Subject: Powered orthosis for the left hand

Hello,

We run a rehabilitation practice for people who have lost the use of one hand, mostly after a stroke. We need a powered exoskeleton for the left hand that opens and closes the four fingers, for exercises and for simple grasps at home. We would take 24 a year, each fitted to its wearer.

With the hand open, each finger must lift 0.5 kg near its tip. Each knuckle must bend by at least 40 degrees, and opening and closing may take 5 seconds together. The thumb must stand opposite the fingers, adjust to the wearer, and hold for a few seconds against the full pinch of index and middle finger. The last 10 mm of every finger stays bare, for feeling.

Everything is worn on hand and forearm, 450 g at most, and nothing on their backs may stand more than 55 mm off the skin, because of sleeves. The wrist stays free to bend 50 degrees down and 15 up.

Our typical hand has knuckles 20 mm apart and fingers 18 mm thick at the base and 16 mm near the tip. From knuckle to tip, index and ring finger measure 95 mm, the middle 105 and the little 75. The forearm is 65 mm wide above the wrist and 76 mm further up.

It must run 2 hours on a charge, with the drives working a fifth of the time, and charge overnight from our 12 V adapters. Use is indoors and dry, at 10 to 35 °C. The other hand must be able to stop the drives at once and free the wearer with the power dead. IEC 60601-1 applies.

This is a mid-priced product. Your workshop, with printers, machine tools, sheet metal, sewing and electronics benches, and suppliers for moulding, casting and boards, should cover whatever you choose.

Kind regards

The designer's answer:

**What a lifted finger asks of the drive**

Half a kilogram is 4.9 N. The tip strap sits about 73 mm from the index knuckle, so the knuckle needs 4.9 × 0.073 = 0.36 N m with the hand open. There are three more load cases: the pinch at the closed hand, the reaction that tips the device on the hand, and the thumb's share of the pinch.

The knuckle's axis lies inside the hand. Knuckles 20 mm apart with fingers 18 mm thick leave 2 mm between fingers, so no hinge fits there. The device has to turn the finger about a joint it can't touch.

| Option | Result |
|---|---|
| Geared motors on the knuckle axes | No room in 2 mm |
| Tendons in a glove, motors on the forearm | 0.36 N m at half a finger's thickness, 9 mm, is 40 N of tendon along the skin; it needs a second tendon to return, and wrist movement disturbs both |
| Linear actuators on the back of the hand, driving levers and links | Push and pull, palm free except for straps, fingertips free; **chosen** |

Lever, link, splint and the wearer's own knuckle form a four-bar linkage. It drives one joint per finger, so it suits the 40 degrees asked and not a full fist.

**Four actuators on a narrowing hand**

The lever pivots stand 23.5 mm apart on an arch. The finger planes spread towards the fingertips and converge towards the wrist, so at their rear the actuators' centres are only 16 to 18 mm apart. A micro actuator with a 15 × 21.5 mm body fits on edge, but not flat. Stacking them in pairs takes foam 2 + plate 3.8 + bodies 43 + cover 2.2 = 51 mm, and 2.6 mm of swing at each body's front carries that past 55 mm. One layer on edge stays near 47 mm.

**Leverage at the open hand**

The open hand is the weak position. The rod pin sits 14 mm below the lever pivot and 11 mm ahead of it, which gives the rod an arm of 13.7 mm. For the index finger:

- knuckle: 0.36 N m ÷ 31 mm = 11.6 N in the link
- lever: 11.6 N × 52 mm × sin 64° = 0.54 N m
- rod: 0.54 N m ÷ 13.7 mm = 39 N, against 40 N rated and 50 N peak

With the pin only 10 mm deep the arm is 10.5 mm, and the finger lifts 3.8 N.

The linkage uses 11.5 mm of the actuator's 20 mm stroke. The controller stops at 11 mm, which turns the knuckles by 41 to 46 degrees. At the open end a heel on the lever lands on the bracket. At the closed hand the index gives about 13 N at the tip strap and the middle finger 14 N, so the thumb must hold 27 N.

**Pivots in printed plastic**

A screw tightened on printed cheeks would creep loose or jam the joint. Each linkage pivot therefore has a brass barrel, 4.7 mm across, through both cheeks and the eye. The M3 screw tightens on the barrel's end and leaves 0.2 mm of end play. The most loaded pivot carries about 61 N on 4.7 × 5.4 mm, or 2.4 MPa in the eye and 3.6 MPa in the thinner cheek. The actuator eyes turn on 3 mm shoulder screws with lock nuts.

**Holding the plate down**

With 0.5 kg on each open finger, four links pull down with about 12 N each, on lines about 34 mm ahead of the plate's front edge: 4 × 12 × 0.034 = 1.6 N m. A palm strap near that edge can't resist this. A second strap round the heel of the hand, 63 mm behind the edge, does so with about 26 N. Opening a clenched hand with 40 N in every rod more than doubles both figures.

Each bracket stands with a tenon in the plate. Webs between the brackets, 10 mm high over the plate's skin side, carry their moments past the mortises.

**A thumb that is set, not driven**

A driven thumb needs two axes and more motors. A grasp needs only a firm thumb in the right place, so the arm is set by hand: it swivels through 50 degrees in toothed 10-degree steps and slides 14 mm. At full reach 25 N acts 117 mm from the front clamp screw, 2.9 N m. Two screws 9.4 mm apart would each have to hold 310 N by friction, so a rib in a groove takes that moment.

**Battery, wrist and stopping**

Pack and control board go into a forearm pod, which keeps about 140 g off the hand. Its saddle widens from 35.5 to 44 mm in radius, over 3 mm of foam, to follow a forearm 65 to 76 mm wide. One 5 mm cable with 14 cores crosses the wrist in a bow on the little finger's side, clear of the gap that closes as the wrist rises.

The pack holds 7.4 Wh. All drives together draw 14 W, so a fifth of 2 hours takes 5.6 Wh. A latching button shuts the motor supply down whatever the controller does. The actuators hold their position without power, so the hook-and-loop straps are the release.

**Making 24 a year**

No mould pays at this number, least of all for pieces fitted to each wearer. Printed PETG is taken at 35 MPa along its layers and 17 MPa across them, so the pieces that carry finger or thumb loads are printed solid and, except for the tail forks, turned so that they bend along the layers.

| Pieces | Material | Process |
|---|---|---|
| Hand plate | PETG | printed solid, arch on support |
| Brackets, levers, links, splints, thumb arm | PETG | printed solid on side or edge; linkage eyes drilled |
| Tail forks | PETG | printed solid on the foot, drilled |
| Switch slider | PETG | printed solid on its face |
| Drive cover, pod shell, pod saddle | PETG | printed |
| Clevises | steel DC01, 0.8 mm | laser cut, folded, drilled, zinc plated |
| Pivot barrels | brass C360 | turned from hexagon bar, tapped, broached |
| Pads and liners | closed-cell foam | cut; curved ones formed warm |
| Boards | FR4 | etched, reflowed |
| Straps | hook and loop tape | cut; hand and arm straps sewn |

Actuators, pack, switches, connectors, bushings, inserts and screws are bought.

**Assembly and service**

Each finger is built on its bracket as a unit, lowered onto the plate and screwed from below. The junction board, leads and cover follow, then the liners, whose holes and notches leave the screws within reach. The thumb arm's front slide screw goes in last, because its head would block the knurled swivel screw. One finger unit can be changed without disturbing the others.

**Check against the brief**

| Target | Verdict |
|---|---|
| 0.5 kg per finger | Missed at the rated force: 5.0 N at 40 N of rod, but without friction or the finger's own weight, and only 0.1 N is left for both. The rod pins can't go lower, as the actuators' noses already pass close over the brackets' floors, so before delivery the lever pivots must be raised, by an amount to be worked out from measured friction and the finger's weight; this takes more stroke and loads plate and thumb more |
| 40° at each knuckle | To be tested: 41 to 46° by geometry on the typical hand, but backlash, foam and straps may use up the margin, and a knuckle 5 mm deeper may cost 3 to 5°, which would be a miss; the linkage with raised lever pivots must therefore turn the knuckles further, by an amount to be worked out from these losses |
| 5 s cycle | Met at 6 V: 11 mm at 6 mm/s under load is 1.8 s each way, 3.7 s together; a spent pack leaves the motors 5.1 V, so the speed there must be measured before the raised lever pivots' longer stroke is set, as 15 mm would take all 5 s even at 6 V |
| Thumb opposite the fingers, adjustable | Adjustment met, 50° and 14 mm; its place to be tested on the wearer |
| Thumb holds the pinch | To be tested: 23 to 30 MPa estimated at 27 N, with 15 to 20 mm of give; raised lever pivots add to both, so bar, angle and blade must first be recalculated and stiffened for the higher pinch |
| Last 10 mm bare | Met on the typical hand: about 14 mm on the little finger, measured along its middle, more on the others |
| 450 g | To be weighed with the thicker plate and the stiffened thumb arm: without them, actuators 60, linkages 70, plate and cover 95, thumb 35, pod 140 = 400 g by estimate |
| 55 mm off the skin | Met: about 47 mm over the cover, some 51 mm over the rear end of the thumb bar, which leaves 4 mm for a thicker plate, and 8 mm over the cover for that and the raised lever pivots together |
| Wrist 50° down, 15° up | To be tested with the cable fitted |
| 2 hours | To be tested: the drives take 5.6 of 7.4 Wh, and the rest must cover the controller and the pack's ageing |
| Overnight charge from 12 V | Met: 1 Ah at 0.2 A, about 5 hours plus the final taper |
| Stop and release | Stop met: the latching button cuts the motor supply. Release not shown yet: one hand must peel 13 straps off a closed hand, to be tried with the power dead |
| 10 to 35 °C, dry | Met for charging, allowed from 0 to 40 °C; the rest to be tested |
| IEC 60601-1 | To be tested, after the risk management has settled trapping at the open levers and whether the practice's 12 V adapters isolate a wearer on charge |
| Mid price | Not costed |

The plate is estimated at up to 33 MPa with all four rods at peak, close to the 35 MPa limit. An endurance test must settle its fatigue life. A crack could cut a hand that may not feel it, so nobody should wear the device until the plate has been thickened for repeated peak load with the raised lever pivots and a sample has passed that test; the thickening costs part of the 50 g still free.

I accept these trade-offs:

- The thumb arm would creep under a load held for days. It is meant for grasps of seconds.
- The actuator bay is open at the front and unsealed, so the device must stay dry.

The model that follows still has the low lever pivots, the thinner plate and the thumb arm before stiffening.

design.py (build123d, millimetres) builds the pieces and their assembly, and ends with product, the parts list, where each made piece names the folder of its shop programs. Its other words: bodies: what moves as one, the first standing still; joins: how the copies of a body hold; joints: a tree, each at 0 in the pose drawn; stops: copies that meet at the end of a range; loops: pins that close a linkage; cables: drawn only; order: each copy with the way it comes from, and how far; show: about six seconds of the product at work; stands: false if it is held, hung or bolted down; mounted: what a wall, door or bench holds; part_of: the larger machine; carries: the load of its use; yearly: how many are made in a year; spec: the ratings, loads, sizes and flows of such a product; drives: what moves each axis; tools: tool points with their payload. Part 1 of 3:

FILE: design.py
"""Powered orthosis for the left hand: four driven fingers, a thumb arm set by hand, and a forearm pod."""
import math
from functools import cache

from build123d import *


# Hand frame: x towards the elbow, y towards the thumb, z out of the back of the hand; the lever pivots lie on x = 0.
HAND = Pos(0, 0, 56.9) * Rot(90, 0, 0)

# Fasteners
M3, M3_RUN, M3_CLEAR, M3_SINK = 3, 3.2, 3.4, 6.8
NUT_AF, HEX_POCKET = 5.5, 5.8
INSERT_D, INSERT_L = 4, 4
SINK_DEPTH = 0.4  # countersunk heads lie below the skin side
LEAD_IN = 0.3
TAPPING_PILOT = 1.9

# Fingers: they stand round the arch of the hand, but fan out less than it does, so that they close side by side
FINGERS = ["index", "middle", "ring", "little"]
ARCH_R, ARCH_STEP, FAN_STEP = 142, 9.5, 5.5
SPREAD = [-10, -1, 5.5, 14.5]
LINK_POSE = [64, 72, 60, 57]
SPLINT_POSE = [1, -11, 8, 10]
KNUCKLE_X = [-2, -7, 0, 3]  # the wearer's own joints
GRIP = 11  # rod travel that bends all four knuckles by 40 degrees or more, and ends half a millimetre short of home

# Lever and link
LEVER_L, LEVER_RISE, LITTLE_RISE, LEVER_T = 52, 5.5, -4, 5.4
LEVER_HUB_R, LEVER_TIP_R, LEVER_NECK = 4.2, 4.8, 4.6
LEVER_SEAT, LEVER_BACK, LEVER_SOLE = -4, 6, -2.8
SEAT_W, SEAT_LIP, SEAT_INSERT = 8.6, 1.4, 5.7  # a boss round the brass insert of the clevis's screw
LEVER_HEEL = 8.4  # lands on the bracket's bridge at the open hand
ROD_PIN = (-11, -14)  # low enough to lift the rated load at the open hand
FORK_GAP = LEVER_T + 0.6
LINK_L, LINK_R, LINK_W, LINK_EDGE, LINK_FORK = 21, 5, 11.8, 0.6, 5.4

# Pivot barrel: it runs through both cheeks and the eye, and is held by its hexagon socket while the screw is tightened on its end, clear of the plastic
EYE_D, BARREL_D, BARREL_L, BARREL_HEAD, BARREL_EDGE = 4.8, 4.7, 10.7, 1.2, 0.3
BARREL_THREAD, BARREL_SOCKET, TAP_DRILL, END_PLAY = 7, 3, 2.5, 0.2

# Both eyes of an actuator turn on a ground shoulder screw, whose lock nut is tightened on the shoulder
PIN_D, PIN_L, PIN_HOLE, PIN_THREAD = 3, 9, 3.05, (2.5, 4)

# Clevis
CLEVIS_T, CLEVIS_W, CLEVIS_L, CLEVIS_BEND = 0.8, 8.6, 8, 0.6
CLEVIS_DROP = LEVER_SEAT - ROD_PIN[1]

# Actuator of the PQ12 class, from its tail pin
ACT_CLOSED, ACT_W, ACT_H, ACT_AXIS = 42, 15, 21.5, 6
ACT_REAR, ACT_FRONT, ACT_NOSE, NOSE_W = 4.5, 27, 37.5, 8.6
TAB_W, ROD_W, ROD_H, ROD_L = 5, 6.4, 6, 33
TAIL_PIN = (42.5, -12.5)
PULL = math.dist(ROD_PIN, TAIL_PIN) - ACT_CLOSED  # from the lever's stop until the rod is home

# Knuckle bracket
BRACKET_W, BRACKET_R = 15, 5.3
POST_FRONT, POST_REAR, WINDOW_W, WINDOW_TOP = 4.5, 14.5, 9.4, -7.5
FLOOR_TOP, FLOOR_SEAT, FOOT_FRONT = -21.4, -23.4, 2.5
HEAD_POCKET = 1.8
PIVOT_HEAD, LINK_HEAD = BRACKET_W / 2 - HEAD_POCKET + END_PLAY, LINK_W / 2 + END_PLAY  # where the screws' heads bear
TENON_END, TENON_SEAT, TENON_TOP, TENON_PLAY = 19, FLOOR_TOP - INSERT_L, FLOOR_TOP - 1, 0.15
TENON_FRONT, TENON_CORNER, TENON_BLEND = 6, 2.5, 6  # set back, with its corners cut and blended, so that the mortise spares the plate's front edge
BRACKET_SCREW, BRACKET_PITCH = 10, 8  # a screw beside each post, so that the floor isn't bent across its layers
BRACKET_GRIP = 2.2  # least depth of plate that these screws clamp
TAIL_W, TAIL_R, TAIL_GAP, TAIL_TOE = PIN_L - END_PLAY, 3.8, TAB_W + 0.6, (33, -20.3)
KEY_X, KEY = 36.5, (4, 4, 1.2)  # on the plate, under the tail fork's toe

# Splints: start of the bend, its radius, its angle, and the straight end
SPLINT_W, SPLINT_TOP, SPLINT_TAIL, SPLINT_POST_R = 12, -7.5, 22, 4
SPLINT_T, SPLINT_TAPER = 4, 4  # thickest under the post; the straight end thins from below, by so many degrees
SPLINT_EDGE, SPLINT_ROOT = 0.8, 2.5
LONG_SPLINT, SHORT_SPLINT = (2, 30, 41, 22), (2, 17, 29, 17)
PAD_T, PAD_LIP = 1.5, 1.5
TAPE_T, PATCH_T, PATCH_L = 1, 0.8, 15
TIP_STRAP_W, TIP_STRAP_BACK, TIP_D = 17, 1.5, 16
BASE_STRAP_W, BASE_STRAP_X, BASE_STRAP_LEAN, BASE_D = 14, 6.5, 25, 18
PATCH_SHIFT = [0, 5, 5, 0]

# Hand plate: an arch that curls down at both sides; each curl is (start on the arch, radius, end)
PLATE_R, PLATE_T, PLATE_FRONT, PLATE_REAR, KNUCKLE_SKEW = 113.8, 3.8, -1, 67, 5
PLATE_EDGE, PLATE_CORNER = 1, 2
WEB_X, WEB_H, LEDGE_T = (2, 8, 16, 31), 10, 5.2  # webs between the brackets: where they rise from the front ledge, run level and run out, and heights over the skin side
GUSSET, GUSSET_PLAY = (7, 1.5, 4), 0.3  # backs the index bracket's outer countersink, in a relief inside the cover's wall
SWING_PLAY, SWING_CORNER = 0.6, 1.5  # room beside each actuator, which dips between the webs
CURLS = THUMB_CURL, LITTLE_CURL = (13, 25, 78), (-19, 14, -84)
PALM_STRAP_X, PALM_STRAP_W = 4.5, 15
PALM_BAR, PALM_SLOT = 4.2, 2.6
PALM_BAR_R = math.hypot(PALM_BAR / 2 - PLATE_EDGE, PLATE_T / 2 - PLATE_EDGE) + PLATE_EDGE
HEEL_STRAP_X, HEEL_LUG, WRIST_HALF = 55, 4, 36.5  # a second strap, round the heel of the hand, holds the plate's rear down
PALM, HEEL = ((-28, 26), -51, 16), ((-18, 22), -56, 18)  # the hand under each strap: y of its two round sides, their z and radius
HOOK_L, HOOK_FROM = 40, 125  # the hook tab on each strap's tail: its length, and the angle on the limb's side at which it begins
TACKS, TACK_W, TACK_GAP, EYE_L, EYE_BEND = (-140, -165), 1.5, 0.1, 5.5, 2  # each strap's fixed end is stitched beside its bar, and at these angles on the limb's side
LINER_T, LINER_HOLE = 2, 7
KNUCKLE_Z = PLATE_R - ARCH_R - LINER_T - BASE_D / 2  # half a finger's thickness under the liner

# Drive cover
COVER_Y, COVER_TOP, COVER_REAR, COVER_WALL = -2.2, 15, 65.5, 2.2
COVER_HALF, COVER_TAPER, COVER_LEAN, COVER_CORNER = 50.6, 11.4, 12, 5
COVER_ARCH = (160, 230)
MOUTH_X, MOUTH_RAKE, MOUTH_EDGE = 6, 6, 0.7
SEAM_X, SEAM_W, SEAM_DEPTH = 47.5, 0.5, 0.2
COVER_SCREWS, BOSS_R = [(58.5, 12), (58.5, -14.3), (24, -18.6)], 3.9  # x and angle on the arch

# Junction board and harness
PCB_T, PCB_HOLE = 1.6, 2.4
JUNCTION_AT, JUNCTION_SIZE = (55, COVER_Y, -21.2), (14.4, 44)
JUNCTION_HOLES = [(3.6, -16.5), (3.6, 16.5)]
LEAD_SOCKETS = [(-3.4, y) for y in (16.5, 5.5, -5.5, -16.5)]
JUNCTION_OUT = (3.4, 0)
HARNESS_D, CORE_SLIT = 5, 1.4
BUSH_HOLE, BUSH_FLATS, BUSH_PANEL, BUSH_HEAD, BUSH_OUT, BUSH_IN = 10, 9, 1.6, 13, 5.6, 8.4  # strain relief bushing for a round cord
# Both bushings are on the little finger's side, out of the gap that closes as the wrist is raised; the cover's sits in a spout that points at the wrist
SPOUT_AT, SPOUT_DOWN, SPOUT_OUT, SPOUT_L, BUSH_ROOM = (53.5, -45.5, -12), 40, 20, 10, 12.4
COVER_BUSH = Pos(*SPOUT_AT) * Rot(0, 90 + SPOUT_DOWN, 0) * Rot(SPOUT_OUT, 0, 0)
POD_BUSH_X, POD_BUSH_DOWN = 42, 10

# Thumb: the swivel stands on a boss of the plate, and the bar slides on the swivel's tab
BOSS_AT, BOSS_TILT, BOSS_BLEND, SWIVEL_POSE = (38.5, 44.9, -30.6), 56, 5, -53
SWIVEL_RANGE, GROOVE_W, GROOVE_DEPTH, GROOVE_END = (-40, 12), 3.6, 2.7, 1.3  # the stop screw's tip runs in a groove of the boss
THUMB_LOAD = 27  # newtons: index and middle finger at the grip, both at their rated force
FOOT_R, FOOT_CENTRE, FOOT_EDGE, STOP_R = 10.5, (4.5, 1.5), 0.8, 9.2
FOOT_T = 6  # thick enough for the pinch
FOOT_CLEAR = 0.6  # the foot's lower edge is eased where it swings over the cover, so that it seats in its last notch
SWIVEL_THREAD, SWIVEL_PITCH, SWIVEL_INSERT, INSERT_SUNK = 5, 0.8, (6.4, 8), 0.4  # the insert's seat and length
TOOTH, TOOTH_R, TOOTH_STEP = (1, 0.6), 6.2, 10  # teeth under the foot lie in notches of the boss, and lift out after one turn of the screw
TEETH, NOTCHES = range(70, 131, TOOTH_STEP), range(30, 141, TOOTH_STEP)
KNOB_D, KNOB_H, KNOB_FLUTES = 12, 6.5, 30
TAB_X, TAB_Y, TAB_H, TAB_ROOT, TAB_FALL = (-6, 14), 12.1, 26, 5, 5
SLOT_AT, SLOT_TILT, SLOT_PITCH, SLIDE = (0, 17), 30, 9.4, 14
PADDLE_T, PADDLE_H, PADDLE_END = 5.8, 11.6, 27.5
RIB_T, RIB_LOW, RIB_TOP, RIB_PLAY, TAB_WALL = 5, -7, 3.4, 0.1, 5  # a rib on the bar's back runs in a groove of the tab, and takes the thumb's leverage
RIB_BACK, TAB_T = PADDLE_T + RIB_T, RIB_T + TAB_WALL
BEAM_FRONT, BEAM_TOP, BEAM_H, BEAM_SIDES, BEAM_TILT = -66, -0.5, 9.5, (-8, 3), 3
BAR_CORNER, NECK_R = 3.5, 12  # the underside of the bar's neck is blended for the pinch, and passes the heel strap's lug
ANGLE_T, ANGLE_W, ANGLE_L, ANGLE_ROOT, ANGLE_SCREWS = 4.2, 13, 25, 2.4, (9.5, 20.5)
CHEEK_T, CHEEK_DROP, CHEEK_TOP, CHEEK_FRONT, CHEEK_PLAY = 3.5, 7, 17, 6, 0.2  # on the angle's far side, along the bar and the lug
LUG_LEAN, LUG_SIDE, LUG_SCREWS, UPRIGHT_H, LUG_H, LUG_T, LUG_ROOT = 24, -3, (12, 19.5), 28, 25, 4.2, 10
LUG_BOSS_W, LUG_BOSS_T = 8.6, 6  # a boss on the lug's front makes up for the inserts' holes
BLADE_L, BLADE_T, BLADE_W, BLADE_DROOP, BLADE_TOP = 58, 3.6, 13, 7, 3  # blade, lug and angle are thick enough for the pinch
THUMB_PAD_T, THUMB_D, THUMB_STRAP_X, THUMB_STRAP_W, THUMB_STRAP_LEAN = 10, 20, 24, 17, 8

# Pod: x along the forearm's axis; pairs are (front, rear)
POD = HAND * Pos(90, 6, -57) * Rot(0, 0, -1) * Rot(0, 15, 0) * Rot(6, 0, 0)
POD_L, POD_WALL, POD_EDGE = 102, 1.8, 1.5
ROOF_R, ROOF_DROP, POD_HALF, POD_SIDE, POD_CHAMFER = (76, 91), 7, (44.5, 54.5), 20, 41
SADDLE_R, SADDLE_T, SADDLE_SPAN = (35.5, 44), 3, 66
LOOP_X, LOOP_ANGLE, LOOP_POST, LOOP_GAP, LOOP_BAR, LOOP_EDGE = (0, 64), 62, 4, 3, 3.6, 1.4
ARM_STRAP_W = 20
ARM_SIDES, ARM_Z, ARM_FLESH = (-9, 9), 5, 14  # the forearm under its straps
STRIP_W, STRIP_L, STRIP_T, STRIP_ANGLES = 16, 82, 3, (-48, -16, 16, 48)
POD_SCREWS = [(x, a) for x in (5.5, POD_L - 5.5) for a in (-43, 43)]
BUTTON_X, BUTTON_Y, BUTTON_D, BEZEL_D = 9.5, 27, 7.4, 9.6
SWITCH_X, SWITCH_DOWN, SWITCH_TRAVEL, SWITCH_PITCH, SLIDER = 74, 6.5, 3, 19, (32, 9, 3.2)
PANEL_THREAD, BUTTON_NUT, JACK_NUT, JACK_Z = 8, (10, 2), (13, 4), 70  # nuts: across flats, and thickness
BOARD_AT, BOARD_SIZE = (37, 0, 46.5), (50, 59)
BOARD_HOLES = [(x, y) for x in (-21.5, 21.5) for y in (-23.5, 23.5)]
BOARD_OUT = (-6, -23.5)
BOARD_SOCKETS = {"Battery": ("XH", 3, (21.2, 0)), "Switch": ("XH", 2, (21.2, 11)), "Charger": ("PH", 2, (21.2, -12.5)), "Button": ("GH", 2, (-12, 23.5))}
PACK, PACK_AT, PACK_PAD_T = (34, 52, 11), (82.7, 0, 48), 3

X, Y, Z, NX, NY, NZ = (1, 0, 0), (0, 1, 0), (0, 0, 1), (-1, 0, 0), (0, -1, 0), (0, 0, -1)
UP = (Align.CENTER, Align.CENTER, Align.MIN)
DOWN = (Align.CENTER, Align.CENTER, Align.MAX)


def sin(a):
    return math.sin(math.radians(a))


def cos(a):
    return math.cos(math.radians(a))


def tan(a):
    return math.tan(math.radians(a))


def polar(r, angle, centre=(0, 0)):
    """A point at that angle from straight up, towards the first axis."""
    return (centre[0] + r * sin(angle), centre[1] + r * cos(angle))


def along_pod(pair, x):
    return pair[0] + (pair[1] - pair[0]) * x / POD_L


def outward(a, b):
    """The angle of the right-hand normal to a band that runs from one disc (x, y, r) to the next."""
    return math.atan2(b[1] - a[1], b[0] - a[0]) - math.acos((a[2] - b[2]) / math.dist(a[:2], b[:2]))


def hull(*discs):
    """The face inside a band drawn round discs (x, y, r), given anticlockwise."""
    pairs = list(zip(discs, discs[1:] + discs[:1]))
    ways = [outward(a, b) for a, b in pairs]
    rim = lambda d, w: (d[0] + d[2] * math.cos(w), d[1] + d[2] * math.sin(w))
    edges = []
    for k, (a, b) in enumerate(pairs):
        middle = ways[k - 1] + (ways[k] - ways[k - 1]) % math.tau / 2
        edges += [Edge.make_three_point_arc(rim(a, ways[k - 1]), rim(a, middle), rim(a, ways[k])), Edge.make_line(rim(a, ways[k]), rim(b, ways[k]))]
    return Face(Wire(edges))


def grown(discs, by):
    return hull(*[(x, y, r + by) for x, y, r in discs])


def sector(r0, r1, a0, a1, centre=(0, 0)):
    """Part of a ring, between two angles from straight up."""
    arcs = [Edge.make_three_point_arc(*(polar(r, a, centre) for a in (a0, (a0 + a1) / 2, a1))) for r in (r0, r1)]
    return Face(Wire([*arcs, *(Edge.make_line(polar(r0, a, centre), polar(r1, a, centre)) for a in (a0, a1))]))


@cache
def bore(d, depth, lead=LEAD_IN, sunk=0.0, above=0.6):
    """A hole from z = 0 down, with a lead-in or a countersink."""
    with BuildPart() as tool:
        with BuildSketch(Plane.XZ):
            Polygon((0, above), (0, -depth), (d / 2, -depth), (d / 2, -lead - sunk), (d / 2 + lead, -sunk), (d / 2 + lead, above), align=None)
        revolve(axis=Axis.Z)
    return tool.part


def countersink(depth):
    return bore(M3_CLEAR, depth, (M3_SINK - M3_CLEAR) / 2, SINK_DEPTH, above=4)


@cache
def hexagon(af, depth):
    """A hexagon from z = 0 down."""
    with BuildPart() as tool:
        with BuildSketch():
            RegularPolygon(af / 2, 6, major_radius=False)
        extrude(amount=-depth)
    return tool.part


@cache
def hex_pocket(depth):
    with BuildPart() as tool:
        with BuildSketch():
            RegularPolygon(HEX_POCKET / 2 + LEAD_IN, 6, major_radius=False)
        extrude(amount=-LEAD_IN, taper=45)
        add(hexagon(HEX_POCKET, depth))
    return tool.part


def ease_fork(part, gap, r):
    """Lead-ins on the round ends of a fork's cheeks."""
    chamfer(part.edges().filter_by(GeomType.CIRCLE).filter_by(lambda e: abs(abs(e.center().Y) - gap / 2) + abs(e.radius - r) < 0.01), LEAD_IN)


def taper_foot(part, by):
    """A lead-in of 30 degrees round the lowest face."""
    foot = part.faces().sort_by(Axis.Z)[0]
    chamfer(foot.edges(), by, by / tan(30), reference=foot)


def cut(tool, *places):
    with Locations(*places):
        add(tool, mode=Mode.SUBTRACT)


def near(x, z, y):
    """On a face that looks towards +y."""
    return Pos(x, y, z) * Rot(-90, 0, 0)


def far(x, z, y):
    """On a face that looks towards -y."""
    return Pos(x, y, z) * Rot(90, 0, 0)


FLIP = Rot(180, 0, 0)

# ---------------------------------------------------------------- places
ARCH = (0, -ARCH_R)


def lever_tip(rise):
    return (-LEVER_L * cos(rise), LEVER_L * sin(rise))


def on_arch(x, angle, r):
    return Pos(x, 0, -ARCH_R) * Rot(-angle, 0, 0) * Pos(0, 0, r)


def on_saddle(x, angle, out=0.0):
    """On the skin side of the pod's saddle, or so far outside it."""
    return Rot(-angle, 0, 0) * Pos(x, 0, along_pod(SADDLE_R, x)) * Rot(0, -SADDLE_SLOPE, 0) * Pos(0, 0, out)


SADDLE_SLOPE = math.degrees(math.atan2(SADDLE_R[1] - SADDLE_R[0], POD_L))
SEATS = [on_arch(0, (1.5 - k) * ARCH_STEP, ARCH_R) * Rot((1.5 - k) * (ARCH_STEP - FAN_STEP), 0, 0) * Rot(0, 0, spread) for k, spread in enumerate(SPREAD)]
BOSS = Pos(*BOSS_AT) * Rot(-BOSS_TILT, 0, 0) * Rot(0, 0, SWIVEL_POSE)
SLOT = Pos(SLOT_AT[0], TAB_Y - PADDLE_T, SLOT_AT[1]) * Rot(0, -SLOT_TILT, 0)  # in the swivel: x along the slot, y into the paddle
BEAM = Pos(BEAM_FRONT, -sum(BEAM_SIDES) / 2, BEAM_TOP) * Rot(0, BEAM_TILT, 0)  # in the bar: on top of its front end
LUG = Pos(0, LUG_SIDE, 0) * Rot(-LUG_LEAN, 0, 0)  # in the angle: z up the lug
BLADE = Pos(-LUG_T, 0, BLADE_TOP) * Rot(0, -BLADE_DROOP, 0)  # in the thumb splint: on top of the blade's root


def pod_corner(x):
    """The lower edge of the pod's side wall."""
    half = along_pod(POD_HALF, x)
    tops = [math.sqrt(r * r - h * h) - ROOF_DROP for r, h in zip(ROOF_R, POD_HALF)]
    return Vector(x, half, along_pod(tops, x) - POD_SIDE)


def pod_faces():
    edge, down = (pod_corner(POD_L) - pod_corner(0)).normalized(), Vector(0, -cos(POD_CHAMFER), -sin(POD_CHAMFER))
    switch = Plane(pod_corner(SWITCH_X) + down * SWITCH_DOWN, edge, edge.cross(down))
    bush = Plane(*[(v.X, -v.Y, v.Z) for v in (pod_corner(POD_BUSH_X) + down * POD_BUSH_DOWN, down, edge.cross(down))])
    r = along_pod(ROOF_R, BUTTON_X)
    slope = math.degrees(math.atan2(ROOF_R[1] - ROOF_R[0], POD_L))
    button = Pos(BUTTON_X, 0, -ROOF_DROP) * Rot(-math.degrees(math.asin(BUTTON_Y / r)), 0, 0) * Pos(0, 0, r) * Rot(0, -slope, 0)
    return switch.location, bush.location, button, Pos(POD_L, 0, JACK_Z) * Rot(0, 90, 0)


SWITCH, POD_BUSH, BUTTON, JACK = pod_faces()
BEZEL_T, BUTTON_SEAT = 1, 3.4


# ---------------------------------------------------------------- finger linkage
def tenon(play):
    """Plan of a bracket's tenon, or of what lies so far outside it."""
    with BuildSketch() as plan:
        with Locations((TENON_FRONT - play, 0)):
            Rectangle(TENON_END - TENON_FRONT + 2 * play, BRACKET_W + 2 * play, align=(Align.MIN, Align.CENTER))
        chamfer(plan.vertices().group_by(Axis.X)[0], TENON_CORNER)
        fillet(plan.vertices().group_by(Axis.X)[0], TENON_BLEND)
    return plan.sketch


def make_knuckle_bracket():
    with BuildPart() as bracket:
        with BuildSketch(Plane.XZ):
            with BuildLine():
                crown = polar(BRACKET_R, 40)
                ThreePointArc(polar(BRACKET_R, -160), (-BRACKET_R, 0), crown)
                back = TangentArc(crown, (POST_REAR, -20), tangent=(cos(40), -sin(40)))
                Polyline(back @ 1, (POST_REAR, FLOOR_SEAT), (FOOT_FRONT, FLOOR_SEAT), (FOOT_FRONT, FLOOR_TOP - 0.6), (POST_FRONT, FLOOR_TOP + 1.4), (POST_FRONT, -12))
                TangentArc((POST_FRONT, -12), polar(BRACKET_R, -160), tangent=(0, 1))
            make_face()
        extrude(amount=BRACKET_W / 2, both=True)
        with BuildSketch(Plane.XY.offset(TENON_SEAT)):  # tenon in the plate
            add(tenon(0))
        extrude(amount=TENON_TOP - TENON_SEAT)
        taper_foot(bracket, LEAD_IN)
        with BuildSketch(Plane.XZ):  # window for the actuator's nose, which dips as the finger closes
            Polygon((-20, WINDOW_TOP), (-20, FLOOR_TOP - 0.8), (POST_FRONT, FLOOR_TOP - 0.8), (BRACKET_SCREW - 1.8, FLOOR_TOP), (POST_REAR + 1, FLOOR_TOP), (POST_REAR + 1, WINDOW_TOP), align=None)
        extrude(amount=WINDOW_W / 2, both=True, mode=Mode.SUBTRACT)
        with BuildSketch(Plane.XZ):  # fork for the lever; the bridge that is left is its stop
            Polygon((-20, -10), (LEVER_HUB_R + 0.8, -10), (LEVER_HUB_R + 0.8, LEVER_SOLE), (20, LEVER_SOLE), (20, 10), (-20, 10), align=None)
        extrude(amount=FORK_GAP / 2, both=True, mode=Mode.SUBTRACT)
        ease_fork(bracket, FORK_GAP, BRACKET_R)
        cut(bore(EYE_D, BRACKET_W), near(0, 0, BRACKET_W / 2))
        cut(bore(6.2, HEAD_POCKET, 0.1), near(0, 0, BRACKET_W / 2))
        cut(hex_pocket(BRACKET_W / 2 + PIVOT_HEAD - BARREL_L), far(0, 0, -BRACKET_W / 2))
        cut(bore(INSERT_D, INSERT_L + 0.5), *BRACKET_INSERTS)
    return bracket.part


BRACKET_INSERTS = [Pos(BRACKET_SCREW, side * BRACKET_PITCH / 2, TENON_SEAT) * FLIP for side in (-1, 1)]
TAIL_INSERT = Pos(TAIL_PIN[0], 0, FLOOR_SEAT) * FLIP
CLEVIS_INSERT = Pos(ROD_PIN[0], 0, LEVER_SEAT) * FLIP


def make_tail_fork():
    (tail_x, tail_z), (toe_x, toe_z) = TAIL_PIN, TAIL_TOE
    with BuildPart() as fork:
        with BuildSketch(Plane.XZ):
            Polygon((toe_x, FLOOR_SEAT), (tail_x + TAIL_R, FLOOR_SEAT), (tail_x + TAIL_R, tail_z), (tail_x - TAIL_R, tail_z), (tail_x - TAIL_R, tail_z - 1),
                    (tail_x - TAIL_R + 0.9, toe_z), TAIL_TOE, align=None)  # eased for the actuator's swing
            with Locations(TAIL_PIN):
                Circle(TAIL_R)
        extrude(amount=TAIL_W / 2, both=True)
        with Locations((tail_x, 0, tail_z)):
            Box(10, TAIL_GAP, 8, mode=Mode.SUBTRACT)
        ease_fork(fork, TAIL_GAP, TAIL_R)
        cut(bore(PIN_HOLE, TAIL_W), near(*TAIL_PIN, TAIL_W / 2))
        cut(bore(INSERT_D, INSERT_L + 1.4), TAIL_INSERT)
        with Locations((KEY_X, 0, FLOOR_SEAT)):
            Box(KEY[0] + 0.2, KEY[1] + 0.2, KEY[2] + 0.3, align=UP, mode=Mode.SUBTRACT)
    return fork.part


def finger_lever(rise):
    (tip_x, tip_z), seat_x, half = lever_tip(rise), ROD_PIN[0], CLEVIS_L / 2 + 0.15
    knee = (seat_x - 11, (11 - seat_x) * tan(rise) - LEVER_NECK / 2 - 0.5)
    lips = LEVER_SEAT - CLEVIS_T
    with BuildPart() as lever:
        with BuildSketch(Plane.XZ) as side:
            Polygon((tip_x, tip_z + LEVER_NECK / 2), (tip_x, tip_z - LEVER_NECK / 2), knee, (seat_x - half - SEAT_LIP, lips), (seat_x + half + SEAT_LIP, lips), (-2, LEVER_SOLE),
                    (LEVER_HEEL, LEVER_SOLE), (LEVER_HEEL, LEVER_SOLE + 1.5), (2, 3.4), (seat_x + half + 1, 3.8), (seat_x + half, LEVER_BACK), (seat_x - half, LEVER_BACK), align=None)
            fillet(side.vertices().sort_by_distance(knee)[0], 10)
            Circle(LEVER_HUB_R)
            with Locations((tip_x, tip_z)):
                Circle(LEVER_TIP_R)
            with Locations((seat_x, LEVER_SEAT)):  # the clevis is keyed in this notch
                Rectangle(2 * half, 2, align=(Align.CENTER, Align.MAX), mode=Mode.SUBTRACT)
        extrude(amount=LEVER_T / 2, both=True)
        with Locations((seat_x, 0, LEVER_SEAT)):
            Cylinder(SEAT_W / 2, SEAT_INSERT, align=UP)
            with Locations((0, 0, SEAT_INSERT)):
                Cone(SEAT_W / 2, LEVER_T / 2 - 0.2, LEVER_BACK - LEVER_SEAT - SEAT_INSERT - 1, align=UP)
        cut(bore(EYE_D, LEVER_T), near(0, 0, LEVER_T / 2), near(tip_x, tip_z, LEVER_T / 2))
        cut(bore(INSERT_D, SEAT_INSERT + 0.5), CLEVIS_INSERT)
        cut(bore(M3_RUN, LEVER_BACK - LEVER_SEAT), CLEVIS_INSERT)
    return lever.part


def make_lever():
    return finger_lever(LEVER_RISE)


def make_little_lever():
    return finger_lever(LITTLE_RISE)


def make_pivot_barrel():
    with BuildPart() as barrel:
        with BuildSketch():
            Circle(BARREL_D / 2)
        extrude(amount=-BARREL_L)
        chamfer(barrel.edges().sort_by(Axis.Z)[-1], BARREL_EDGE)
        with Locations((0, 0, -BARREL_L)):
            add(hexagon(NUT_AF, BARREL_HEAD))
        Hole(TAP_DRILL / 2)
        Hole(M3 / 2, BARREL_THREAD)
        cut(hexagon(TAP_DRILL, BARREL_SOCKET), Pos(0, 0, BARREL_SOCKET - BARREL_L - BARREL_HEAD))
    return barrel.part


def make_clevis():
    with BuildPart() as clevis:
        with BuildSketch(Plane.YZ):
            with Locations((0, -CLEVIS_DROP)):
                RectangleRounded(CLEVIS_W, 2 * CLEVIS_DROP, CLEVIS_BEND + CLEVIS_T)
                RectangleRounded(CLEVIS_W - 2 * CLEVIS_T, 2 * (CLEVIS_DROP - CLEVIS_T), CLEVIS_BEND, mode=Mode.SUBTRACT)
        extrude(amount=CLEVIS_L / 2, both=True)
        with BuildSketch(Plane.XZ):
            SlotCenterToCenter(2 * CLEVIS_DROP, CLEVIS_L, rotation=90)
            with Locations((0, -CLEVIS_DROP)):
                Circle(PIN_HOLE / 2, mode=Mode.SUBTRACT)
        extrude(amount=CLEVIS_W, both=True, mode=Mode.INTERSECT)
        Hole(M3_RUN / 2)
    return clevis.part


def make_link():
    start, end = LINK_FORK, LINK_L - LINK_FORK
    with BuildPart() as link:
        with BuildSketch(Plane.XZ):
            with Locations((LINK_L / 2, 0)):
                SlotCenterToCenter(LINK_L, 2 * LINK_R)
        extrude(amount=LINK_W / 2, both=True)
        chamfer([e for f in link.faces().filter_by(Axis.Y) for e in f.edges()], LINK_EDGE)
        with BuildSketch(Plane.XZ):  # a fork at each end; the web is eased where the lever folds in
            Polygon((-6, -6), (start + 0.6, -6), (start, 0), (start + 4.4, 6), (-6, 6), align=None)
            Polygon((end - 0.6, -6), (LINK_L + 6, -6), (LINK_L + 6, 6), (end - 0.6, 6), (end + 0.6, 0), align=None)
        extrude(amount=FORK_GAP / 2, both=True, mode=Mode.SUBTRACT)
        ease_fork(link, FORK_GAP, LINK_R)
        cut(bore(EYE_D, LINK_W, 0.1), *[near(x, 0, LINK_W / 2) for x in (0, LINK_L)])
        cut(hex_pocket(LINK_W / 2 + LINK_HEAD - BARREL_L), *[far(x, 0, -LINK_W / 2) for x in (0, LINK_L)])
    return link.part


def splint_tip(shape):
    """On top of a splint's front end, x running back along it."""
    start, r, angle, straight = shape
    return Pos(-start, 0, SPLINT_TOP - r) * Rot(0, -angle, 0) * Pos(-straight, 0, r)


def splint_layer(shape, depth, thick, taper=0, lip=0.0):
    """Side view of a layer that lies so deep under the splint's top; its bend ends short by the taper."""
    start, r, angle, straight = shape
    with BuildSketch() as layer:
        with Locations((-start, SPLINT_TOP - r)):
            add(sector(r - depth - thick, r - depth, taper - angle, 0))
        with Locations((-start, SPLINT_TOP - depth)):
            Rectangle(start + SPLINT_TAIL, thick, align=(Align.MIN, Align.MAX))
        with Locations(polar(r - depth, taper - angle, (-start, SPLINT_TOP - r))):
            Rectangle(straight + (r - depth) * sin(taper) + lip, thick, rotation=angle - taper, align=(Align.MAX, Align.MAX))
    return layer.sketch


def splint(shape):
    with BuildPart() as part:
        with BuildSketch(Plane.XZ) as side:
            add(splint_layer(shape, 0, SPLINT_T))
            add(splint_layer(shape, SPLINT_T, SPLINT_T, SPLINT_TAPER, PAD_LIP), mode=Mode.SUBTRACT)
            fillet(side.vertices().sort_by(Axis.X)[:2], SPLINT_EDGE)
        extrude(amount=SPLINT_W / 2, both=True)
        with BuildSketch(Plane.XZ) as post:
            Circle(SPLINT_POST_R)
            Polygon((-SPLINT_POST_R, 0), (-SPLINT_POST_R - 1, SPLINT_TOP - 1), (SPLINT_POST_R + 0.2, SPLINT_TOP - 1), (SPLINT_POST_R, 0), align=None)
            start, r = shape[:2]
            add(sector(r - 1.5, r, -25, 0, (-start, SPLINT_TOP - r)))
            with Locations((-start, SPLINT_TOP)):
                Rectangle(start + 10, 1.5, align=(Align.MIN, Align.MAX))
            fillet(post.vertices().filter_by(lambda v: 3 < abs(v.X) < 6 and abs(v.Y - SPLINT_TOP) < 0.5), SPLINT_ROOT)
        extrude(amount=LEVER_T / 2, both=True)
        cut(bore(EYE_D, LEVER_T), near(0, 0, LEVER_T / 2))
    return part.part


def splint_pad(shape):
    with BuildPart() as pad:
        with BuildSketch(Plane.XZ):
            add(splint_layer(shape, SPLINT_T, PAD_T, SPLINT_TAPER, PAD_LIP))
        extrude(amount=SPLINT_W / 2, both=True)
    return pad.part


def make_finger_splint():
    return splint(LONG_SPLINT)


def make_little_splint():
    return splint(SHORT_SPLINT)


def make_finger_pad():
    return splint_pad(LONG_SPLINT)


def make_little_pad():
    return splint_pad(SHORT_SPLINT)


def make_hook_patch():
    with BuildPart() as patch:
        with BuildSketch():
            RectangleRounded(PATCH_L, SPLINT_W, 0.5)
        extrude(amount=PATCH_T)
    return patch.part


def digit_strap(width, blade, under, digit, lean=0):
    """Tape wound round a splint and the digit under it, with its end lapped over one side; it lies on z = 0."""
    discs = [(blade / 2, -0.6, 0.6), (-blade / 2, -0.6, 0.6), (0, (-under - digit / 2) / cos(lean), digit / 2)]
    with BuildPart() as strap:
        with BuildSketch(Plane.YZ.rotated((0, lean, 0))) as turn:
            add(grown(discs, TAPE_T * 1.7))
            with Locations((blade / 2 - 2, 0), (0, -under - digit / 2 - 20)):
                Rectangle(60, 40, align=(Align.MIN, Align.CENTER), mode=Mode.SUBTRACT)
            add(grown(discs, TAPE_T))
            add(grown(discs, 0), mode=Mode.SUBTRACT)
        extrude(turn.sketch, amount=width, dir=(1, 0, 0))
    return strap.part


def make_tip_strap():
    return digit_strap(TIP_STRAP_W, SPLINT_W, PATCH_T + SPLINT_T + PAD_T - 3.5, TIP_D)


def make_base_strap():
    return digit_strap(BASE_STRAP_W, SPLINT_W, PATCH_T + SPLINT_T + PAD_T, BASE_D, BASE_STRAP_LEAN)


def make_actuator():
    with BuildPart() as case:
        with Locations((-ACT_REAR, 0, -ACT_AXIS)):
            Box(ACT_FRONT - ACT_REAR, ACT_W, ACT_H, align=(Align.MAX, Align.CENTER, Align.MIN))
        chamfer(case.edges().filter_by(Axis.X), 1)
        with BuildSketch(Plane.YZ.offset(-ACT_FRONT)):
            RectangleRounded(NOSE_W, NOSE_W, 1)
        extrude(amount=ACT_FRONT - ACT_NOSE)
        with BuildSketch(Plane.XZ):
            with Locations((-3, 0)):
                SlotCenterToCenter(6, ROD_H)
            Circle(PIN_HOLE / 2, mode=Mode.SUBTRACT)
        extrude(amount=TAB_W / 2, both=True)
        with BuildSketch(Plane.YZ.offset(-ACT_NOSE)):
            RectangleRounded(ROD_W + 0.1, ROD_H + 0.1, 0.6)
        extrude(amount=ROD_L - ACT_CLOSED + ACT_NOSE, mode=Mode.SUBTRACT)
    return case.part


def make_actuator_rod():
    with BuildPart() as rod:
        with BuildSketch(Plane.XZ):
            Circle(ROD_H / 2)
            Rectangle(ROD_L, ROD_H, align=(Align.MIN, Align.CENTER))
            Circle(PIN_HOLE / 2, mode=Mode.SUBTRACT)
        extrude(amount=ROD_W / 2, both=True)
        with BuildSketch(Plane.YZ):
            RectangleRounded(ROD_W, ROD_H, 0.6)
        extrude(amount=ROD_L, both=True, mode=Mode.INTERSECT)
    return rod.part


# ---------------------------------------------------------------- hand plate and cover
def curl_centre(curl):
    return polar(PLATE_R - curl[1], curl[0], ARCH)


def curl_angle(curl, back):
    """The angle on a curl that lies so far back from its edge."""
    return curl[2] - math.degrees(back / math.copysign(curl[1] + PLATE_T / 2, curl[2]))


@cache
def hand_room(height):
    """All that lies under a height over the plate's skin side."""
    with BuildPart() as room:
        with BuildSketch(Plane.YZ.offset(-20)):
            with BuildLine():
                arcs = [ThreePointArc(*(polar(c[1] + height, a, curl_centre(c)) for a in (c[0], math.copysign(60, c[0]), math.copysign(120, c[0])))) for c in CURLS]
                ThreePointArc(arcs[0] @ 0, polar(PLATE_R + height, 0, ARCH), arcs[1] @ 0)
                Line(arcs[0] @ 1, arcs[1] @ 1)
            make_face()
        extrude(amount=120)
    return room.part


@cache
def cover_body(inset):
    """The cover's outer shape, or what lies so far inside it; it runs on past the mouth and into the plate."""
    with BuildPart() as body:
        for x in (-10, COVER_REAR - inset):
            half = COVER_HALF - x * tan(COVER_TAPER) - inset / cos(COVER_LEAN) / cos(COVER_TAPER)
            r = COVER_ARCH[0] + (COVER_ARCH[1] - COVER_ARCH[0]) * x / COVER_REAR
            with BuildSketch(Plane.YZ.offset(x)) as section:
                Polygon(*[(COVER_Y + side * (half + z * tan(COVER_LEAN)), z) for side, z in ((-1, -48), (1, -48), (1, 30), (-1, 30))], align=None)
                with Locations((COVER_Y, COVER_TOP - r)):
                    Circle(r - inset, mode=Mode.INTERSECT)
                fillet(section.vertices().filter_by(lambda v: v.Y > -40), max(COVER_CORNER - inset, 1))
        loft(ruled=True)
    return body.part


KNUCKLE_LINE = Plane((PLATE_FRONT, 0, 0), z_dir=(cos(KNUCKLE_SKEW), sin(KNUCKLE_SKEW), 0))
MOUTH = Plane((MOUTH_X, COVER_Y, 0), z_dir=(1, tan(KNUCKLE_SKEW), -tan(MOUTH_RAKE)))


def on_curl(curl, angle):
    """The plane that touches a curl's skin side at that angle."""
    return Plane((0, *polar(curl[1], angle, curl_centre(curl))), X, (0, sin(angle), cos(angle)))


@cache
def tooth():
    """A tooth of the thumb swivel: it hangs from z = 0 and runs out along x."""
    with BuildPart() as tool:
        with BuildSketch(Plane.YZ.offset(TOOTH_R)):
            Polygon((-TOOTH[0] / 2, 0), (0, -TOOTH[1]), (TOOTH[0] / 2, 0), align=None)
        extrude(amount=FOOT_R)
    return tool.part


def sides(part, *radii):
    """The faces of the plate that are curved to those radii."""
    return part.faces().filter_by(GeomType.CYLINDER).filter_by(lambda f: any(abs((f.radius or 0) - r) < 0.01 for r in radii))


def thumb_notch(more):
    """Where the plate is cut back round the root of the thumb, or so much further."""
    rear = HEEL_STRAP_X - HEEL_LUG
    with BuildPart() as notch:
        with BuildSketch(on_curl(THUMB_CURL, 65).offset(-8)):
            with BuildLine():
                edge = Spline((rear - 4, -2 - more), (36, -1.5 - more), (27, 0.5 - more), (21 - more, 8), tangents=((-1, 0), (-0.3, 1)))
                corner = TangentArc(edge @ 0, (rear + more, 2), tangent=(1, 0))
                Polyline(edge @ 1, (21 - more, 15), (rear + more, 15), corner @ 1)
            make_face()
        extrude(amount=16)
    return notch.part


@cache
def plate_shell():
    """The bare arch with its two curls, cut to its outline."""
    lug_front, lug_rear = HEEL_STRAP_X - HEEL_LUG, HEEL_STRAP_X + PALM_STRAP_W + HEEL_LUG
    with BuildPart() as shell:
        with BuildSketch(Plane.YZ.offset(-10)):
            add(sector(PLATE_R, PLATE_R + PLATE_T, LITTLE_CURL[0], THUMB_CURL[0], ARCH))
            for curl in CURLS:
                add(sector(curl[1], curl[1] + PLATE_T, *sorted((curl[0], curl[2])), curl_centre(curl)))
        extrude(amount=lug_rear + 10)
        split(bisect_by=KNUCKLE_LINE)
        add(thumb_notch(0), mode=Mode.SUBTRACT)
        with BuildSketch(on_curl(LITTLE_CURL, -32).offset(-12)) as side:  # and between the straps on the other side
            Polygon((28, -16), (lug_front, -16), (lug_front, -3), (32, -3), align=None)
            fillet(side.vertices().group_by(Axis.Y)[-1], 5)
        extrude(amount=24, mode=Mode.SUBTRACT)
        with BuildSketch():  # and over the wrist, between the heel strap's lugs
            with Locations((PLATE_REAR, 0)):
                RectangleRounded(20, 2 * WRIST_HALF, 4, align=(Align.MIN, Align.CENTER))
        extrude(amount=-60, mode=Mode.SUBTRACT)
        ends = [Plane((0, *curl_centre(curl)), X, (0, cos(curl[2]), -sin(curl[2]))) for curl in CURLS]
        across = shell.edges().filter_by(lambda e: PLATE_T - 0.1 < e.length < PLATE_T + 1.2 and e.geom_type != GeomType.CIRCLE)
        fillet(across.filter_by(lambda e: e.center().X > lug_rear - 0.1 or any(end.contains(e.center(), 0.01) for end in ends)), PLATE_CORNER)
    return shell.part


def strap_slots(curl, back):
    """The way of the palm strap and the heel strap through a curl, from so far back of its edge; the palm strap runs along the knuckle line."""
    with BuildPart() as slots:
        for x in (PALM_STRAP_X - PALM_BARS[CURLS.index(curl)][0] * tan(KNUCKLE_SKEW), HEEL_STRAP_X):
            with BuildSketch(Plane.YZ.offset(x - 0.6)):
                add(sector(curl[1] - LINER_T - 1, curl[1] + PLATE_T + 1, *sorted(curl_angle(curl, b) for b in (back, PALM_BAR + PALM_SLOT)), curl_centre(curl)))
            extrude(amount=PALM_STRAP_W + 1.2)
    return slots.part


def gusset(play=0.0, ahead=0.0):
    """The gusset beside the index finger's pad, or the room round it and ahead of it."""
    length, width, height = GUSSET
    with BuildPart() as wedge:
        with BuildSketch(Plane(SEATS[0] * Pos(BRACKET_SCREW + length / 2 + play, BRACKET_W / 2 + play, TENON_SEAT) * Plane.YZ.location)):
            Polygon((-width / 3, -height), (width, -height), (-width / 3, height / 3), align=None)
        extrude(amount=-length - play - ahead)
    return wedge.part

def make_hand_plate():
    posts = [Pos(*JUNCTION_AT) * Pos(*at) for at in JUNCTION_HOLES]
    with BuildPart() as boss:  # flows out into the curl
        add(hand_room(PLATE_T - 0.05))
        with Locations(BOSS * Pos(*FOOT_CENTRE)):
            Cylinder(FOOT_R, 25, align=DOWN, rotation=(0, 0, -35))
        fillet(boss.edges(Select.NEW), BOSS_BLEND)
        add(thumb_notch(PLATE_EDGE + 0.2), mode=Mode.SUBTRACT)
        add(cover_body(-0.3), mode=Mode.SUBTRACT)
        with Locations(BOSS * Pos(*FOOT_CENTRE)):
            Cylinder(FOOT_R + 1.5 * BOSS_BLEND, 25, align=DOWN, mode=Mode.INTERSECT)
    with BuildPart() as groove:
        with BuildSketch():
            SlotArc(Edge.make_circle(STOP_R, start_angle=SWIVEL_RANGE[0] + GROOVE_END, end_angle=SWIVEL_RANGE[1] - GROOVE_END), GROOVE_W)
        extrude(amount=-GROOVE_DEPTH)
        chamfer(groove.edges().group_by(Axis.Z)[0], 0.5)
    with BuildPart() as rim:  # locates the cover from inside
        add(cover_body(COVER_WALL + 0.2))
        add(cover_body(COVER_WALL + 1.5), mode=Mode.SUBTRACT)
        with Locations((42, 0, -30)):
            Box(20, 100, 30, mode=Mode.INTERSECT)
        add(hand_room(PLATE_T + 1.2), mode=Mode.INTERSECT)
        add(hand_room(1), mode=Mode.SUBTRACT)
    with BuildPart() as mouth:  # leads a bracket between the webs into its mortise
        Box(2 * (TENON_END + SWING_PLAY), BRACKET_W + 2 * SWING_PLAY, WEB_H, align=UP)
        taper_foot(mouth, SWING_PLAY - TENON_PLAY)
    with BuildPart() as webs:  # carry the brackets' moments past the mortises, into a sill under the actuators
        with BuildSketch(Plane(on_arch(0, 1.5 * ARCH_STEP, PLATE_R) * Plane.XZ.location)):
            Polygon((-10, LEDGE_T), (-10, 0), (WEB_X[3], 0), (WEB_X[3], PLATE_T - 0.8), (WEB_X[2], WEB_H), (WEB_X[1], WEB_H), (WEB_X[0], LEDGE_T), align=None)
        revolve(axis=Axis((0, *ARCH), X), revolution_arc=3 * ARCH_STEP)
        cut(mouth.part, *[seat * Pos(0, 0, FLOOR_SEAT) for seat in SEATS])
        for seat in SEATS:  # a lane for each actuator
            with BuildSketch(Plane(seat * Pos(0, 0, TENON_TOP) * Plane.YZ.location)):
                RectangleRounded(ACT_W + 2 * SWING_PLAY, ACT_H, SWING_CORNER, align=(Align.CENTER, Align.MIN))
            extrude(amount=TAIL_PIN[0], mode=Mode.SUBTRACT)
    with BuildPart() as fittings:
        add(boss.part)
        add(webs.part)
        add(gusset())
        for seat in SEATS:  # a pad for each finger, with a key for its tail fork
            with BuildSketch(Plane(seat * Pos(0, 0, FLOOR_SEAT))):
                edge = [(-10, BRACKET_W / 2), (TENON_END + 1.5, BRACKET_W / 2), (TAIL_PIN[0] + TAIL_R, TAIL_W / 2)]
                Polygon(*[(x, -y) for x, y in edge], *edge[::-1], align=None)
            extrude(amount=-8)
            with BuildSketch(Plane(seat * Pos(KEY_X, 0, FLOOR_SEAT))):
                Rectangle(*KEY[:2])
            extrude(amount=KEY[2], taper=10)
        with Locations(*posts):
            Cylinder(2.6, 7, align=DOWN)
        add(hand_room(PLATE_T / 2), mode=Mode.SUBTRACT)
        split(bisect_by=KNUCKLE_LINE)
    with BuildPart() as plate:
        add(plate_shell())
        edges = [e for f in sides(plate, *[r + t for r in (PLATE_R, THUMB_CURL[1], LITTLE_CURL[1]) for t in (0, PLATE_T)]) for e in f.edges()]
        fillet([e for e in edges if edges.count(e) == 1], PLATE_EDGE)  # the whole rim, inside and out
        add(fittings.part)
        add(rim.part)
        for curl in CURLS:
            add(strap_slots(curl, PALM_BAR), mode=Mode.SUBTRACT)
        along = plate.edges().filter_by(Axis.X).filter_by(lambda e: abs(e.length - PALM_STRAP_W - 1.2) < 0.01)
        fillet(along.filter_by(lambda e: min(math.dist(bar, (e.center().Y, e.center().Z)) for bar in PALM_BARS) < PALM_BAR - 1), PLATE_EDGE)  # where the straps turn
        with BuildSketch(*[Plane(seat * Pos(0, 0, TENON_SEAT)) for seat in SEATS]):  # mortises for the brackets
            add(tenon(TENON_PLAY))
        extrude(amount=INSERT_L, mode=Mode.SUBTRACT)
        cut(countersink(6), *FLOOR_HEADS, *COVER_HEADS)
        cut(bore(TAPPING_PILOT, 5.6), *posts)
        cut(bore(SWIVEL_INSERT[0], SWIVEL_INSERT[1] + 2 * INSERT_SUNK), BOSS)
        cut(tooth(), *[BOSS * Rot(0, 0, angle) for angle in NOTCHES])
        cut(groove.part, BOSS)
    return plate.part


def skin_side(place):
    """Where a screw that comes up along a place's axis enters the plate."""
    arm = Vector(0, place.position.Y, place.position.Z + ARCH_R)
    along = arm.dot(place.z_axis.direction)
    return place * Pos(0, 0, math.sqrt(along ** 2 + PLATE_R ** 2 - arm.length ** 2) - along) * FLIP


def bracket_head(seat):
    """On the skin side under an insert's seat, and so far from it that the screw's cone bears on the plate only."""
    head = skin_side(seat * FLIP)
    return head * Pos(0, 0, max(0, BRACKET_GRIP + SINK_DEPTH - (head.position - seat.position).length))


BRACKET_HEADS = [bracket_head(seat * at) for seat in SEATS for at in BRACKET_INSERTS]
FORK_HEADS = [skin_side(seat * TAIL_INSERT * FLIP) for seat in SEATS]
FLOOR_HEADS = BRACKET_HEADS + FORK_HEADS
COVER_HEADS = [on_arch(x, angle, PLATE_R) * FLIP for x, angle in COVER_SCREWS]
PALM_BARS = [polar(c[1] + PLATE_T / 2, curl_angle(c, PALM_BAR / 2), curl_centre(c)) for c in CURLS]


def bush_seat(wall):
    """Cut-out for a strain relief bushing, in a wall that is thinned to its grip."""
    with BuildPart() as tool:
        with BuildSketch(Plane.XY.offset(0.5)):
            Circle(BUSH_HOLE / 2)
            Rectangle(BUSH_HOLE, BUSH_FLATS, mode=Mode.INTERSECT)
        extrude(amount=-wall - 0.6)
        with Locations((0, 0, -BUSH_PANEL)):
            Cylinder(BUSH_ROOM / 2, wall - BUSH_PANEL + 0.1, align=DOWN)
    return tool.part


def spout(inset):
    """The shape of the cover's spout, or what lies so far inside it."""
    r = BUSH_ROOM / 2 + BUSH_PANEL - inset
    with BuildPart() as body:
        with BuildSketch(Plane.XZ):
            with BuildLine():
                Polyline((0, -SPOUT_L - r), (0, -inset), (r, -inset), (r, -SPOUT_L))
                RadiusArc((r, -SPOUT_L), (0, -SPOUT_L - r), r)
            make_face()
        revolve(axis=Axis.Z)
    return body.part.moved(COVER_BUSH)


def make_drive_cover():
    with BuildPart() as bosses:
        with Locations(*[on_arch(x, angle, PLATE_R) for x, angle in COVER_SCREWS]):
            Cylinder(BOSS_R, PLATE_T + 7, align=UP)
        for x, angle in COVER_SCREWS:
            with Locations(on_arch(x, angle, PLATE_R) * Pos(0, math.copysign(4, angle), 0)):
                Box(2 * BOSS_R, 8, PLATE_T + 7, align=UP)
        add(cover_body(1), mode=Mode.INTERSECT)
    with BuildPart() as seam:  # a fine line round the cover, near its rear
        with Locations((SEAM_X, 0, 0)):
            Box(SEAM_W, 120, 80)
        add(cover_body(SEAM_DEPTH), mode=Mode.SUBTRACT)
    with BuildPart() as cover:
        add(cover_body(0))
        fillet(cover.faces().sort_by(Axis.X)[-1].edges().filter_by(lambda e: e.center().Z > -45), 2.5)
        add(cover_body(COVER_WALL).moved(Pos(-0.01, 0, -0.01)), mode=Mode.SUBTRACT)
        split(bisect_by=MOUTH)
        fillet(cover.faces().filter_by(MOUTH).sort_by(Axis.X)[0].edges().filter_by(lambda e: e.center().Z > -45), MOUTH_EDGE)
        add(seam.part, mode=Mode.SUBTRACT)
        add(bosses.part)
        add(hand_room(PLATE_T), mode=Mode.SUBTRACT)
        add(gusset(GUSSET_PLAY, ahead=2), mode=Mode.SUBTRACT)
        add(spout(0) - cover_body(1))
        add(spout(BUSH_PANEL), mode=Mode.SUBTRACT)
        cut(bush_seat(BUSH_PANEL), COVER_BUSH)
        with Locations(Pos(*SPOUT_AT) * Pos(-2.5, 0, 3)):  # a slit to the seam, through which the harness's cores are laid in
            Box(CORE_SLIT, 16, 28, align=(Align.CENTER, Align.MIN, Align.MAX), mode=Mode.SUBTRACT)
        cut(bore(INSERT_D, 5.6), *[head * Pos(0, 0, -PLATE_T) for head in COVER_HEADS])
    return cover.part


def make_hand_liner():
    with BuildPart() as liner:
        with BuildSketch(Plane.YZ.offset(-10)):
            add(sector(PLATE_R - LINER_T, PLATE_R, LITTLE_CURL[0], THUMB_CURL[0], ARCH))
        extrude(amount=PLATE_REAR + 10)
        split(bisect_by=KNUCKLE_LINE)
        with Locations(*FLOOR_HEADS, *COVER_HEADS):  # the plate's screws are reached through these
            Cylinder(LINER_HOLE / 2, 10, mode=Mode.SUBTRACT)
    return liner.part


def curl_notch(head, curl):
    """Where a screw is reached through a curl's liner: past the seam, the notch stands square to the foam."""
    at, centre = (head * Pos(0, 0, LINER_T)).position, curl_centre(curl)
    lean = math.degrees(math.atan2(at.Y - centre[0], at.Z - centre[1]))
    return Plane(Pos(at) * Rot(-lean, 0, 0) * FLIP if lean / curl[0] > 1 else head)


def curl_liner(curl):
    """Foam that lines a curl out to its edges, from the arch's liner on; the straps cover their own bars."""
    with BuildPart() as liner:
        thicken(sides(plate_shell(), curl[1])[0], amount=LINER_T)
        add(strap_slots(curl, -1), mode=Mode.SUBTRACT)
        with BuildSketch(*[curl_notch(head, curl) for head in FLOOR_HEADS + COVER_HEADS]):  # notches for the screws beside the seam
            with Locations((0, math.copysign(LINER_HOLE / 2, curl[0]))):
                SlotCenterToCenter(LINER_HOLE, LINER_HOLE, rotation=90)
        extrude(amount=5, both=True, mode=Mode.SUBTRACT)
    return liner.part


def make_side_liner():
    return curl_liner(THUMB_CURL)


def make_little_liner():
    return curl_liner(LITTLE_CURL)


def tape(turns, thick):
    """Edge view of a tape whose middle runs round turns (x, y, r), anticlockwise where r is positive; it begins and ends at the first and last, which are points."""
    pairs = list(zip(turns, turns[1:]))
    ways = [outward(a, b) for a, b in pairs]
    rim = lambda turn, way, out: (turn[0] + (turn[2] + out) * math.cos(way), turn[1] + (turn[2] + out) * math.sin(way))
    edges = [Edge.make_line(*(rim(turns[k], ways[k], out) for out in (-thick / 2, thick / 2))) for k in (0, -1)]
    for out in (-thick / 2, thick / 2):
        edges += [Edge.make_line(rim(a, way, out), rim(b, way, out)) for (a, b), way in zip(pairs, ways)]
        for turn, before, after in zip(turns[1:], ways, ways[1:]):
            sweep = (after - before) % math.copysign(math.tau, turn[2])
            edges.append(Edge.make_three_point_arc(*(rim(turn, before + sweep * f, out) for f in (0, 0.5, 1))))
    return Face(Wire(edges))


def across_limb(face, width, skew):
    with BuildPart() as part:
        with BuildSketch(Plane.YZ.rotated((0, 0, skew))) as edge_view:
            add(face)
        extrude(edge_view.sketch, amount=width, dir=X)
    return part.part


def hook_run(r):
    """How far a hook tab runs on under a limb, after its bend round a side of that radius."""
    return HOOK_L - math.radians(180 - HOOK_FROM) * (r + TAPE_T + PATCH_T / 2)


def cinch_strap(bars, limb, width, skew=0, edges=((), ())):
    """Loop tape under a limb (the y of its two round sides, their z and r), turned back round a bar (y, z, r) on each side; the little finger's side comes first.
    That end is sewn down on itself; the other is the tail with the hook tab, which the free hand reaches. edges: what the tape passes on its way to each bar."""
    (left, right), z, r = limb
    inner, sewn, lapped = r + TAPE_T / 2, r + 1.5 * TAPE_T + TACK_GAP, r + 1.5 * TAPE_T + PATCH_T
    eyes = [(y, height, -radius - TAPE_T / 2) for y, height, radius in bars]
    start = polar(TACK_W + 1, TACKS[-1] - 90, polar(sewn, TACKS[-1], (left, z)))
    last = [eyes[0], *edges[0]][-1]
    run = Pos(*last[:2]) * Rot(0, 0, math.degrees(outward(last, (left, z, inner)))) * Pos(last[2], EYE_L)  # where the eye closes: y along the strap, x out from the limb
    neck = (run * Pos(sewn - inner + EYE_BEND, 0)).position
    with BuildSketch() as edge_view:
        add(tape([(*start, 0), (left, z, -sewn), (neck.X, neck.Y, EYE_BEND), eyes[0], *edges[0], (left, z, inner), (right, z, inner), *edges[1], eyes[1], (right, z, -lapped), (right - hook_run(r) - 1, z - lapped, 0)], TAPE_T))
        tacks = [Pos(*polar((inner + sewn) / 2, angle, (left, z))) * Rot(0, 0, 90 - angle) for angle in TACKS]
        with Locations(run * Pos((sewn - inner) / 2, TACK_W), *tacks):  # bar tacks through both layers
            Rectangle(2 * TAPE_T + 3 * TACK_GAP, TACK_W)
    return across_limb(edge_view.sketch, width, skew)


def hook_tab(limb, width, skew=0):
    """Hook tape, sewn to the loop face of a strap's tail; it grips the same face of the strap."""
    (_, right), z, r = limb
    middle = r + TAPE_T + PATCH_T / 2
    with BuildSketch() as edge_view:
        add(sector(middle - PATCH_T / 2, middle + PATCH_T / 2, HOOK_FROM, 180, (right, z)))
        with Locations((right, z - middle)):
            Rectangle(hook_run(r), PATCH_T, align=(Align.MAX, Align.CENTER))
    return across_limb(edge_view.sketch, width, skew)


def make_palm_strap():  # palm side
    return cinch_strap([(y / cos(KNUCKLE_SKEW), z, PALM_BAR_R) for y, z in PALM_BARS[::-1]], PALM, PALM_STRAP_W, KNUCKLE_SKEW)


def make_palm_hook():
    return hook_tab(PALM, PALM_STRAP_W, KNUCKLE_SKEW)


def make_heel_strap():
    return cinch_strap([(y, z, PALM_BAR_R) for y, z in PALM_BARS[::-1]], HEEL, PALM_STRAP_W)


def make_heel_hook():
    return hook_tab(HEEL, PALM_STRAP_W)


# ---------------------------------------------------------------- thumb arm
def make_thumb_swivel():
    front, rear = TAB_X
    low, top = RIB_LOW - RIB_PLAY, RIB_TOP + RIB_PLAY
    with BuildPart() as teeth:
        with Locations(*[Rot(0, 0, angle) for angle in TEETH]):
            add(tooth())
        with Locations(FOOT_CENTRE):
            Cylinder(FOOT_R, 1, align=DOWN, mode=Mode.INTERSECT)
        Cylinder(TOOTH_R + LEAD_IN, 1, align=DOWN, mode=Mode.SUBTRACT)
    with BuildPart() as foot:
        with BuildSketch():
            add(hull((*FOOT_CENTRE, FOOT_R), (rear - 1, TAB_Y + 1, 1), (front + 1, TAB_Y + 1, 1)))
        extrude(amount=FOOT_T)
        fillet(foot.edges().group_by(Axis.Z)[-1], FOOT_EDGE)
        add(cover_body(-FOOT_CLEAR).moved((BOSS * Rot(0, 0, SWIVEL_RANGE[0])).inverse()), mode=Mode.SUBTRACT)
    with BuildPart() as swivel:
        for y, fall in ((TAB_Y, 0), (TAB_Y + TAB_T, TAB_FALL)):  # the tab's top falls away to the back, in front of the screws
            with BuildSketch(Plane.XZ.offset(-y)) as tab:
                Polygon((front, 0), (rear, 0), (rear, TAB_H + fall / 5), (front, TAB_H - fall), align=None)
                fillet(tab.vertices().filter_by(lambda v: v.Y > FOOT_T), 3)
        loft(ruled=True)
        add(foot.part)
        with BuildSketch(Plane.YZ.offset(front)):  # blend at the root of the tab, under the bar
            with Locations((TAB_Y, FOOT_T)):
                Rectangle(2 * TAB_ROOT, 2 * TAB_ROOT)
                with Locations((-TAB_ROOT, TAB_ROOT)):
                    Circle(TAB_ROOT, mode=Mode.SUBTRACT)
        extrude(amount=rear - front)
        with BuildSketch(Plane(SLOT * Plane.YZ.location)):  # room for the bar, and the groove for its rib
            Polygon((0, low), (RIB_BACK, low), (RIB_BACK, top), (PADDLE_T + LEAD_IN, top), (PADDLE_T, top + LEAD_IN), (0, top + LEAD_IN), align=None)
        extrude(amount=PADDLE_END, both=True, mode=Mode.SUBTRACT)
        add(teeth.part)
        cut(bore(SWIVEL_THREAD + 0.3, FOOT_T), Pos(0, 0, FOOT_T))
        cut(bore(INSERT_D, INSERT_L + 0.5), Pos(STOP_R, 0, FOOT_T))
        cut(bore(M3_RUN, FOOT_T), Pos(STOP_R, 0, FOOT_T))
        cut(bore(INSERT_D, INSERT_L), *SLIDE_INSERTS)
        cut(bore(M3_CLEAR, TAB_WALL, 0.1), *[SLOT * far(x, 0, RIB_BACK) for x in (0, SLOT_PITCH)])
    return swivel.part
